To: Design
Subject: 20 mL headspace crimp vial

Food, water and drug-testing laboratories buy headspace vials by the pack and normally use each one once. They put in a sample, crimp on a cap with a septum, and let an autosampler heat it and draw gas through the septum. We want our own vial: 2 million a year, sold open, at no more than 12 cents each ex works.

**Use**
- 10 mL of sample with at least 9 mL of gas above it. The analyst must see the sample.
- Water, ethanol, methanol, acetone and DMSO; nothing may leach into the sample.
- Dry samples at up to 200 C; half full of water and capped, 100 C. Open autoclaving at 121 C.
- No trapped liquid when turned upside down.

**Sampler**
- Pockets are 23 mm across and 30 mm deep. The lip must stand 75.5 +/- 0.5 mm above the pocket floor.
- The robot may lower a vial 3 mm off centre.
- It lifts 30 g at most, including sample and 2 g of cap and septum.

**Cap**
- Crimp 20 neck after ISO 8362-1: flange 19.7 to 20.2 mm across and 3.4 to 3.8 mm high, neck 16.5 mm at most, bore 12.5 to 12.8 mm.
- Septum 20 x 3 mm, squeezed by 0.6 mm; cap skirt 7.5 mm deep inside.
- Tool jaws need 4 mm of free height below the flange, measured at 17 mm diameter.
- Crimping presses the lip with 150 N. Decapping pulls up under the flange with 200 N.
- The cap vents at 2.5 to 3.5 bar. The vial must seal until then, and survive three times 3.5 bar.

Racks, trays and packs hold the vial between steps.

We are a laboratory-ware maker with glass pressing, blowing and tube-working lines, annealing ovens, grinding, screen printing and plastics moulding. Regular suppliers cover raw glass, resins, metal pressings, rubber goods and cartons.

## Design

The sampler fixes the height and the cap fixes the neck. I am left with the body, the two transitions, the bottom and the material. Three demands pull against each other: 9 mL of gas over the sample wants a thin wall, 10.5 bar wants a thick one, and 12 cents wants very little work on each piece.

**What it is made of**

Clear plastic would be cheap to mould, but polypropylene melts below 200 C, and volatile compounds soak into plastics. Glass it is. Soda-lime glass is the cheap kind, but it gives up more alkali to water and expands by about 9 millionths per degree. Borosilicate 3.3 expands by 3.3, so the same sudden temperature step stresses it by well under half as much. A vial that goes from a cool tray into a hot pocket and back needs that. I choose borosilicate 3.3, left clear, with no coating or print to pay for.

**Tube or mould**

The glass can be blown in a mould or hot-formed from drawn tube. A blown wall is uneven, and I would plan on 2 mm to be sure of its thin places. At the same outside diameter, that takes 48.5 mm² off the inside area along 55.5 mm of straight body, or 2.7 mL. The gas space falls to about 8.1 mL, and the loaded vial gains 6 g and passes 30 g. Moulding fails twice.

Tube has an even wall, and most of the body needs no forming at all, which is how I hope to reach the price. I take 22.5 mm tube with a 1.2 mm wall. At a tolerance of +/- 0.25 mm, the largest body still has 0.25 mm to spare in a 23 mm pocket. Much smaller tube won't do: at 20 mm with the same wall, the straight part alone loses 4.1 mL.

At 3.5 bar the hoop stress is 0.35 x 10.65 / 1.2 = 3.1 MPa, and at 10.5 bar it is 9.3 MPa. I want lasting tension in annealed glass below about 7 MPa, and I treat anything higher as a short load to be proved by test. The plain wall is comfortable at 3.5 bar; 10.5 bar needs the test. The ends need more thought.

**A bottom that finds its pocket**

A flat bottom would let the vial stand on a bench. But a flat disc of 1.2 mm, held at its edge, sees 0.75 x 0.35 x (10.05 / 1.2)² = 18 MPa at only 3.5 bar. It would have to be nearly 2 mm thick, against a 1.2 mm wall. It also enters badly. With the robot 3 mm off, the pocket's rim touches the bottom 8.5 mm from the vial's axis, and with a 2 mm heel radius that is still on the flat.

A dome solves both. With an outside radius of 13.5 mm, its membrane stress at 3.5 bar is 0.35 x 12.9 / 2.4 = 1.9 MPa, and its surface slopes at 39 degrees where the rim touches, enough to slide the body in if friction stays below tan 39 = 0.81. A full hemisphere would also work, but it costs 0.3 mL and nearly 4 mm of the straight wall that the pocket guides, for strength I don't need.

I blend the dome into the body with a 4 mm radius outside and 2.8 mm inside. Both share one centre, so the wall stays at 1.2 mm round the heel. The full diameter starts 7.4 mm above the lowest point, which leaves 22.6 mm of straight wall in a 30 mm pocket.

**The lip, the ledge and room for jaws**

I set the flange at 20 mm across and 3.6 mm high and the bore at 12.6 mm, all inside the standard's limits. A flat lip would spread the septum's force over nearly the whole flange. I bevel it by 25 degrees from 15 mm diameter outward. After rounding, a flat crest about 0.4 mm wide remains, and a 0.6 mm squeeze brings the rubber down the bevel only to about 17.6 mm diameter. The same force then presses harder where it seals. The mouth's 0.6 mm radius opens the entry to 13.8 mm for pipette tips.

The squeezed septum and the flange take 2.4 + 3.6 = 6 mm of the cap's 7.5 mm skirt, so 1.5 mm is left to fold under. The neck may be 16.5 mm, but I make it 15.2 mm. That gives a 2.4 mm ledge and a neck wall of 1.3 mm, close to the tube's own. The ledge slopes by 25 degrees, so the flange is 1.1 mm deeper at its root than at its rim, and a 1.5 mm radius leads into the neck.

The neck's foot is 8.5 mm below the lip. At 17 mm diameter this leaves 4.7 mm between ledge and shoulder for the jaws. One millimetre less would fail the 4 mm demand, and each extra millimetre of neck costs 0.19 mL.

The shoulder slopes 30 degrees from the horizontal. A square shoulder would trap a ring of liquid in an inverted vial; this one drains once the vial is tipped past 150 degrees. At 45 degrees it would drain sooner but cost about 0.12 mL. Its outer radius is 3.5 mm and its inner one 2.3 mm, again from one centre.

**Making 2 million**

A rotary vial machine heats the tube's end. Rollers form shoulder, neck and flange while a plug sizes the bore and its collar shapes the lip. So the vial is a pure shape of revolution, the bore is straight so that the plug draws out, and every corner is rounded. The flame then parts the vial off and closes the bottom, which is shaped against a cupped carbon former. Each vial uses the glass of about 80 mm of tube.

Annealing at about 560 C follows all hot work. It matters most at the flange, where the glass is up to 3.7 mm thick beside a 1.3 mm neck. Then come gauging, inspection and packing. The tube is bought in; cap and septum are the laboratory's own purchase. The user fills the vial, lays on septum and cap, and crimps.

**Check against the brief**

- Gas space: met. Brimful volume is 20.8 mL, so 10.8 mL is left over the sample, and about 10 mL with the smallest tube and a 1.3 mm wall.
- Loaded mass: met. 14.4 g of glass, 11 g of DMSO, the heaviest of the five liquids, and 2 g of cap and septum make 27.4 g. The largest tube with a 1.3 mm wall adds about 1.3 g.
- Height and pocket: met at 75.5 mm and 22.5 mm, with every vial gauged.
- Entry 3 mm off centre: the slope is there; to be tested on a sampler.
- Crimp 20 neck: met at 20, 3.6, 15.2 and 12.6 mm, with the flange's height taken at its rim. Jaw room: met, 4.7 mm.
- Seal until the cap vents: to be tested. At 3.5 bar the gas lifts the cap with 0.35 x 150 mm² = 52 N, about a third of the crimping force.
- 10.5 bar: to be tested. The shoulder is the weak place; I estimate 6 MPa there at 3.5 bar and 18 MPa at 10.5 bar. If vials burst there, the shoulder must be steeper or thicker.
- Crimping at 150 N: to be tested; I estimate 5 MPa at the flange's root.
- Decapping at 200 N: to be tested. The neck's plain tension is 200 / 56.8 = 3.5 MPa, but bending could bring its foot to about 17 MPa if the tool pulls against the body. A decapper that bears on the lip is kinder, but if necks crack under the brief's pull, their foot needs thicker glass or a larger radius.
- 200 C dry, and 121 C open in the autoclave: met by the glass, which I rate to 220 C, far below its strain point of about 510 C. Air capped at 20 C gains only 0.6 bar. The sudden step into a hot pocket is still to be tested.
- Water at 100 C, capped: met. Vapour and warmed air give about 1.3 bar over the air, and the cap opens at 2.5 bar at the earliest.
- Solvents and a clear view: met by the choice of glass. Leaching: to be tested, as even borosilicate gives up traces of alkali to hot water. The brief allows none, so its writer must say what trace counts as none.
- Draining: met when fully inverted, but the last liquid stays behind the shoulder until 150 degrees.
- 12 cents: not costed. Tube, machine time, rejects, annealing, inspection and packing must be priced before release.

One trade-off and one hazard remain. The vial can't stand on a bare bench. And the glass has no vent, so it relies on a pressure-release cap: under a plain cap, water at 220 C would make about 23 bar of vapour. I therefore set limits for half-full, capped vials: water 120 C, ethanol 95, methanol 80, acetone 75 and DMSO 150. These are estimates to be confirmed by test. The pack must carry them and name the cap; that label isn't designed yet.

design.py (build123d, millimetres) builds the pieces and their assembly, and ends with product, the parts list, where each made piece names the folder of its shop programs. Its other words: bodies: what moves as one, the first standing still; order: each copy with the way it comes from, and how far; stands: false if it is held, hung or bolted down; yearly: how many are made in a year; spec: the ratings, loads, sizes and flows of such a product.

FILE: design.py
"""20 mL headspace vial with a bevelled crimp finish and a rounded bottom."""
from math import cos, radians, sqrt, tan

from build123d import *


# Body: the drawn tube; the vial holds 21 mL to the brim
BODY_D = 22.5
HEIGHT = 75.5
WALL = 1.2

# Finish: crimp 20 neck for an aluminium cap and septum; flange and bore as ISO 8362-1, with a bevelled lip
FLANGE_D = 20
FLANGE_H = 3.6
NECK_D = 15.2
BORE_D = 12.6
CREST_D = 15  # where the bevel begins; the septum seals on the crest inside it
BEVEL_ANGLE = 25
UNDER_ANGLE = 25  # the ledge that the cap's skirt is folded under
CREST_R = 1
FLANGE_R = 0.8
MOUTH_R = 0.6
NECK_R = 1.5

# Shoulder
NECK_H = 8.5  # from the lip to the foot of the neck
SHOULDER_ANGLE = 30
SHOULDER_R = 3.5

# Bottom: a shallow dome that steers the vial into its pocket; pack, rack, tray or hand holds it upright
DOME_R = 13.5
HEEL_R = 4

# Ratings (bar over the air, degrees C). The glass has no vent: it is heated under a pressure-release cap only
CAP = "crimp 20 cap, pressure-release"
CAP_OPENS_BAR = [2.5, 3.5]
BAR = max(CAP_OPENS_BAR)
GLASS_C = [-20, 220]  # open, or with a dry sample
# Highest temperature when capped and half full: vapour and trapped air then leave the cap shut
CAPPED_C = {"water": 120, "ethanol": 95, "methanol": 80, "acetone": 75, "DMSO": 150}

# Use: mass, forces and travels (g, N, mm, degrees)
GRAMS = 14.4
EMPTY_N = 0.14
FILLED_N = 0.26  # with 10 mL of sample, cap and septum
CRIMP_N = 150
DECAP_N = 200
RACK_DEPTH = 30
LIFT = 80
POUR_ANGLE = 180  # the shoulder drains only in the last 30 degrees
BODY_GRIP = [BODY_D / 2, 0, HEIGHT * 2 / 3]
FLANGE_GRIP = [FLANGE_D / 2, 0, HEIGHT - FLANGE_H / 2]
LIP = [0, 0, HEIGHT]
LEDGE = [FLANGE_D / 2 - FLANGE_R, 0, HEIGHT - FLANGE_H - FLANGE_R * tan(radians(UNDER_ANGLE))]  # under the flange's rim


def slope(d0, d1, angle):
    """Height of a cone between two diameters."""
    return (d1 - d0) / 2 * tan(radians(angle))


def half_section():
    """The wall on one side of the axis: x is the radius, y the height."""
    body, room, neck, bore, flange = BODY_D / 2, BODY_D / 2 - WALL, NECK_D / 2, BORE_D / 2, FLANGE_D / 2
    dome_in = DOME_R - WALL
    neck_z, flange_z = HEIGHT - NECK_H, HEIGHT - FLANGE_H
    neck_z_in = neck_z - WALL / cos(radians(SHOULDER_ANGLE))

    pole = (0, 0)
    heel = (body, DOME_R - sqrt(DOME_R**2 - body**2))
    shoulder = (body, neck_z - slope(NECK_D, BODY_D, SHOULDER_ANGLE))
    neck_foot = (neck, neck_z)
    neck_top = (neck, flange_z - slope(NECK_D, FLANGE_D, UNDER_ANGLE))
    flange_foot = (flange, flange_z)
    flange_top = (flange, HEIGHT - slope(CREST_D, FLANGE_D, BEVEL_ANGLE))
    crest = (CREST_D / 2, HEIGHT)
    mouth = (bore, HEIGHT)
    throat = (bore, neck_z_in + slope(BORE_D, NECK_D, SHOULDER_ANGLE))
    shoulder_in = (room, neck_z_in - slope(NECK_D, 2 * room, SHOULDER_ANGLE))
    heel_in = (room, DOME_R - sqrt(dome_in**2 - room**2))
    pole_in = (0, WALL)

    # The inside radii follow the outside ones, so the wall stays even.
    blends = {
        heel: HEEL_R, heel_in: HEEL_R - WALL,
        shoulder: SHOULDER_R, shoulder_in: SHOULDER_R - WALL,
        neck_foot: NECK_R, throat: NECK_R + WALL, neck_top: NECK_R,
        flange_foot: FLANGE_R, flange_top: FLANGE_R, crest: CREST_R, mouth: MOUTH_R,
    }
    with BuildSketch() as section:
        with BuildLine():
            RadiusArc(pole, heel, -DOME_R)
            Polyline(heel, shoulder, neck_foot, neck_top, flange_foot, flange_top, crest, mouth, throat, shoulder_in, heel_in)
            RadiusArc(heel_in, pole_in, dome_in)
            Line(pole_in, pole)
        make_face()
        for corner, radius in blends.items():
            fillet(section.vertices().sort_by_distance(corner)[0], radius)
    return section.face()


def make_vial():
    section = half_section()
    with BuildPart() as vial:
        with BuildSketch(Plane.XZ):
            add(section)
        revolve(axis=Axis.Z)
    return vial.part


if __name__ == "__main__":
    vial = make_vial()
    assembly = Compound(children=[
        Location((0, 0, 0)) * vial,  # Vial-1
    ])

product = {
    "name": "20 mL crimp-top headspace vial",
    "yearly": 2000000,
    "pieces": {"Vial": {"folder": "vial", "material": "borosilicate glass 3.3", "finish": "clear"}},
    "bodies": {"vial": ["Vial-1"]},
    "order": [{"put": ["Vial-1"]}],
    "stands": False,
    "spec": {
        "size": [BODY_D, BODY_D, HEIGHT],
        "grams": GRAMS,
        "mates": [["Vial-1", "crimp 20 neck"]],
        "wetted": ["Vial-1"],
        "meets": [*CAPPED_C, "autoclave"],  # autoclaved open
        "range_c": GLASS_C,
        "capped_max_c": CAPPED_C,
        "bar": BAR,
        "relief": {"required": CAP, "opens_bar": CAP_OPENS_BAR},
        # The crimper presses all round the lip. Its jaws, and harder the decapper's, pull all round the ledge.
        "loads": [{"in": "Vial-1", "bar": BAR},
                  {"on": "Vial-1", "newtons": CRIMP_N, "way": [0, 0, -1], "at": [CREST_D / 2, 0, HEIGHT]},
                  {"on": "Vial-1", "newtons": DECAP_N, "way": [0, 0, 1], "at": LEDGE}],
        # Cap, septum, crimper and rack are separate ware. Twist and pour are in degrees and N mm.
        # Crimp and decap give travel and force at the cap, without the tool's levers
        "acts": [
            {"act": "lift", "mate": "pack tray", "from": 0, "to": LIFT, "grip": "Vial-1", "at": BODY_GRIP,
             "by": ["weight"], "curve": [[0, EMPTY_N], [LIFT, EMPTY_N]], "source": "worked"},
            {"act": "stand in rack", "mate": "headspace vial rack", "from": 0, "to": RACK_DEPTH, "grip": "Vial-1", "at": BODY_GRIP,
             "by": ["weight"], "curve": [[0, -EMPTY_N], [RACK_DEPTH, -EMPTY_N]], "source": "worked"},
            {"act": "pipette the sample in", "mate": "pipette tip", "from": 0, "to": 30, "hold": "Vial-1", "at": LIP,
             "by": ["nothing: the tip clears the mouth"], "curve": [[0, 0], [30, 0]], "source": "worked"},
            {"act": "lay cap and septum on", "mate": CAP, "from": 0, "to": 4, "hold": "Vial-1", "at": LIP,
             "by": ["skirt sliding over the flange"], "curve": [[0, 0], [3.8, 0.1], [4, 0.5]], "source": "estimated"},
            {"act": "crimp", "mate": CAP, "from": 0, "to": 0.6, "hold": "Vial-1", "at": LIP,
             "by": ["septum squeezed by the crimper", "skirt folding under the flange"],
             "curve": [[0, 0], [0.3, 60], [0.6, CRIMP_N]], "source": "estimated"},
            {"act": "twist the cap to check it", "mate": CAP, "from": 0, "to": 2, "hold": "Vial-1", "at": FLANGE_GRIP,
             "by": ["friction of septum and skirt on the glass"], "curve": [[0, 0], [2, 200]], "source": "estimated"},
            {"act": "load into sampler tray", "mate": "headspace vial tray", "from": 0, "to": RACK_DEPTH, "grip": "Vial-1", "at": BODY_GRIP,
             "by": ["weight", "sample and cap"], "curve": [[0, -FILLED_N], [RACK_DEPTH, -FILLED_N]], "source": "worked"},
            {"act": "tube from hole", "mate": "headspace vial tray", "from": 0, "to": RACK_DEPTH, "grip": "Vial-1", "at": FLANGE_GRIP,
             "by": ["weight", "sample and cap"], "curve": [[0, FILLED_N], [RACK_DEPTH, FILLED_N]], "source": "worked"},
            {"act": "decap", "mate": CAP, "from": 0, "to": 4, "hold": "Vial-1", "at": LIP,
             "by": ["skirt drawn past the flange by the decapper"], "curve": [[0, 0], [1, DECAP_N], [2, 60], [4, 0]], "source": "estimated"},
            {"act": "pour out", "mate": "waste bottle", "from": 0, "to": POUR_ANGLE, "grip": "Vial-1", "at": BODY_GRIP,
             "by": ["weight", "sample"], "curve": [[0, 0], [75, 4], [120, 1.5], [POUR_ANGLE, 0]], "source": "worked"},
        ],
    },
}
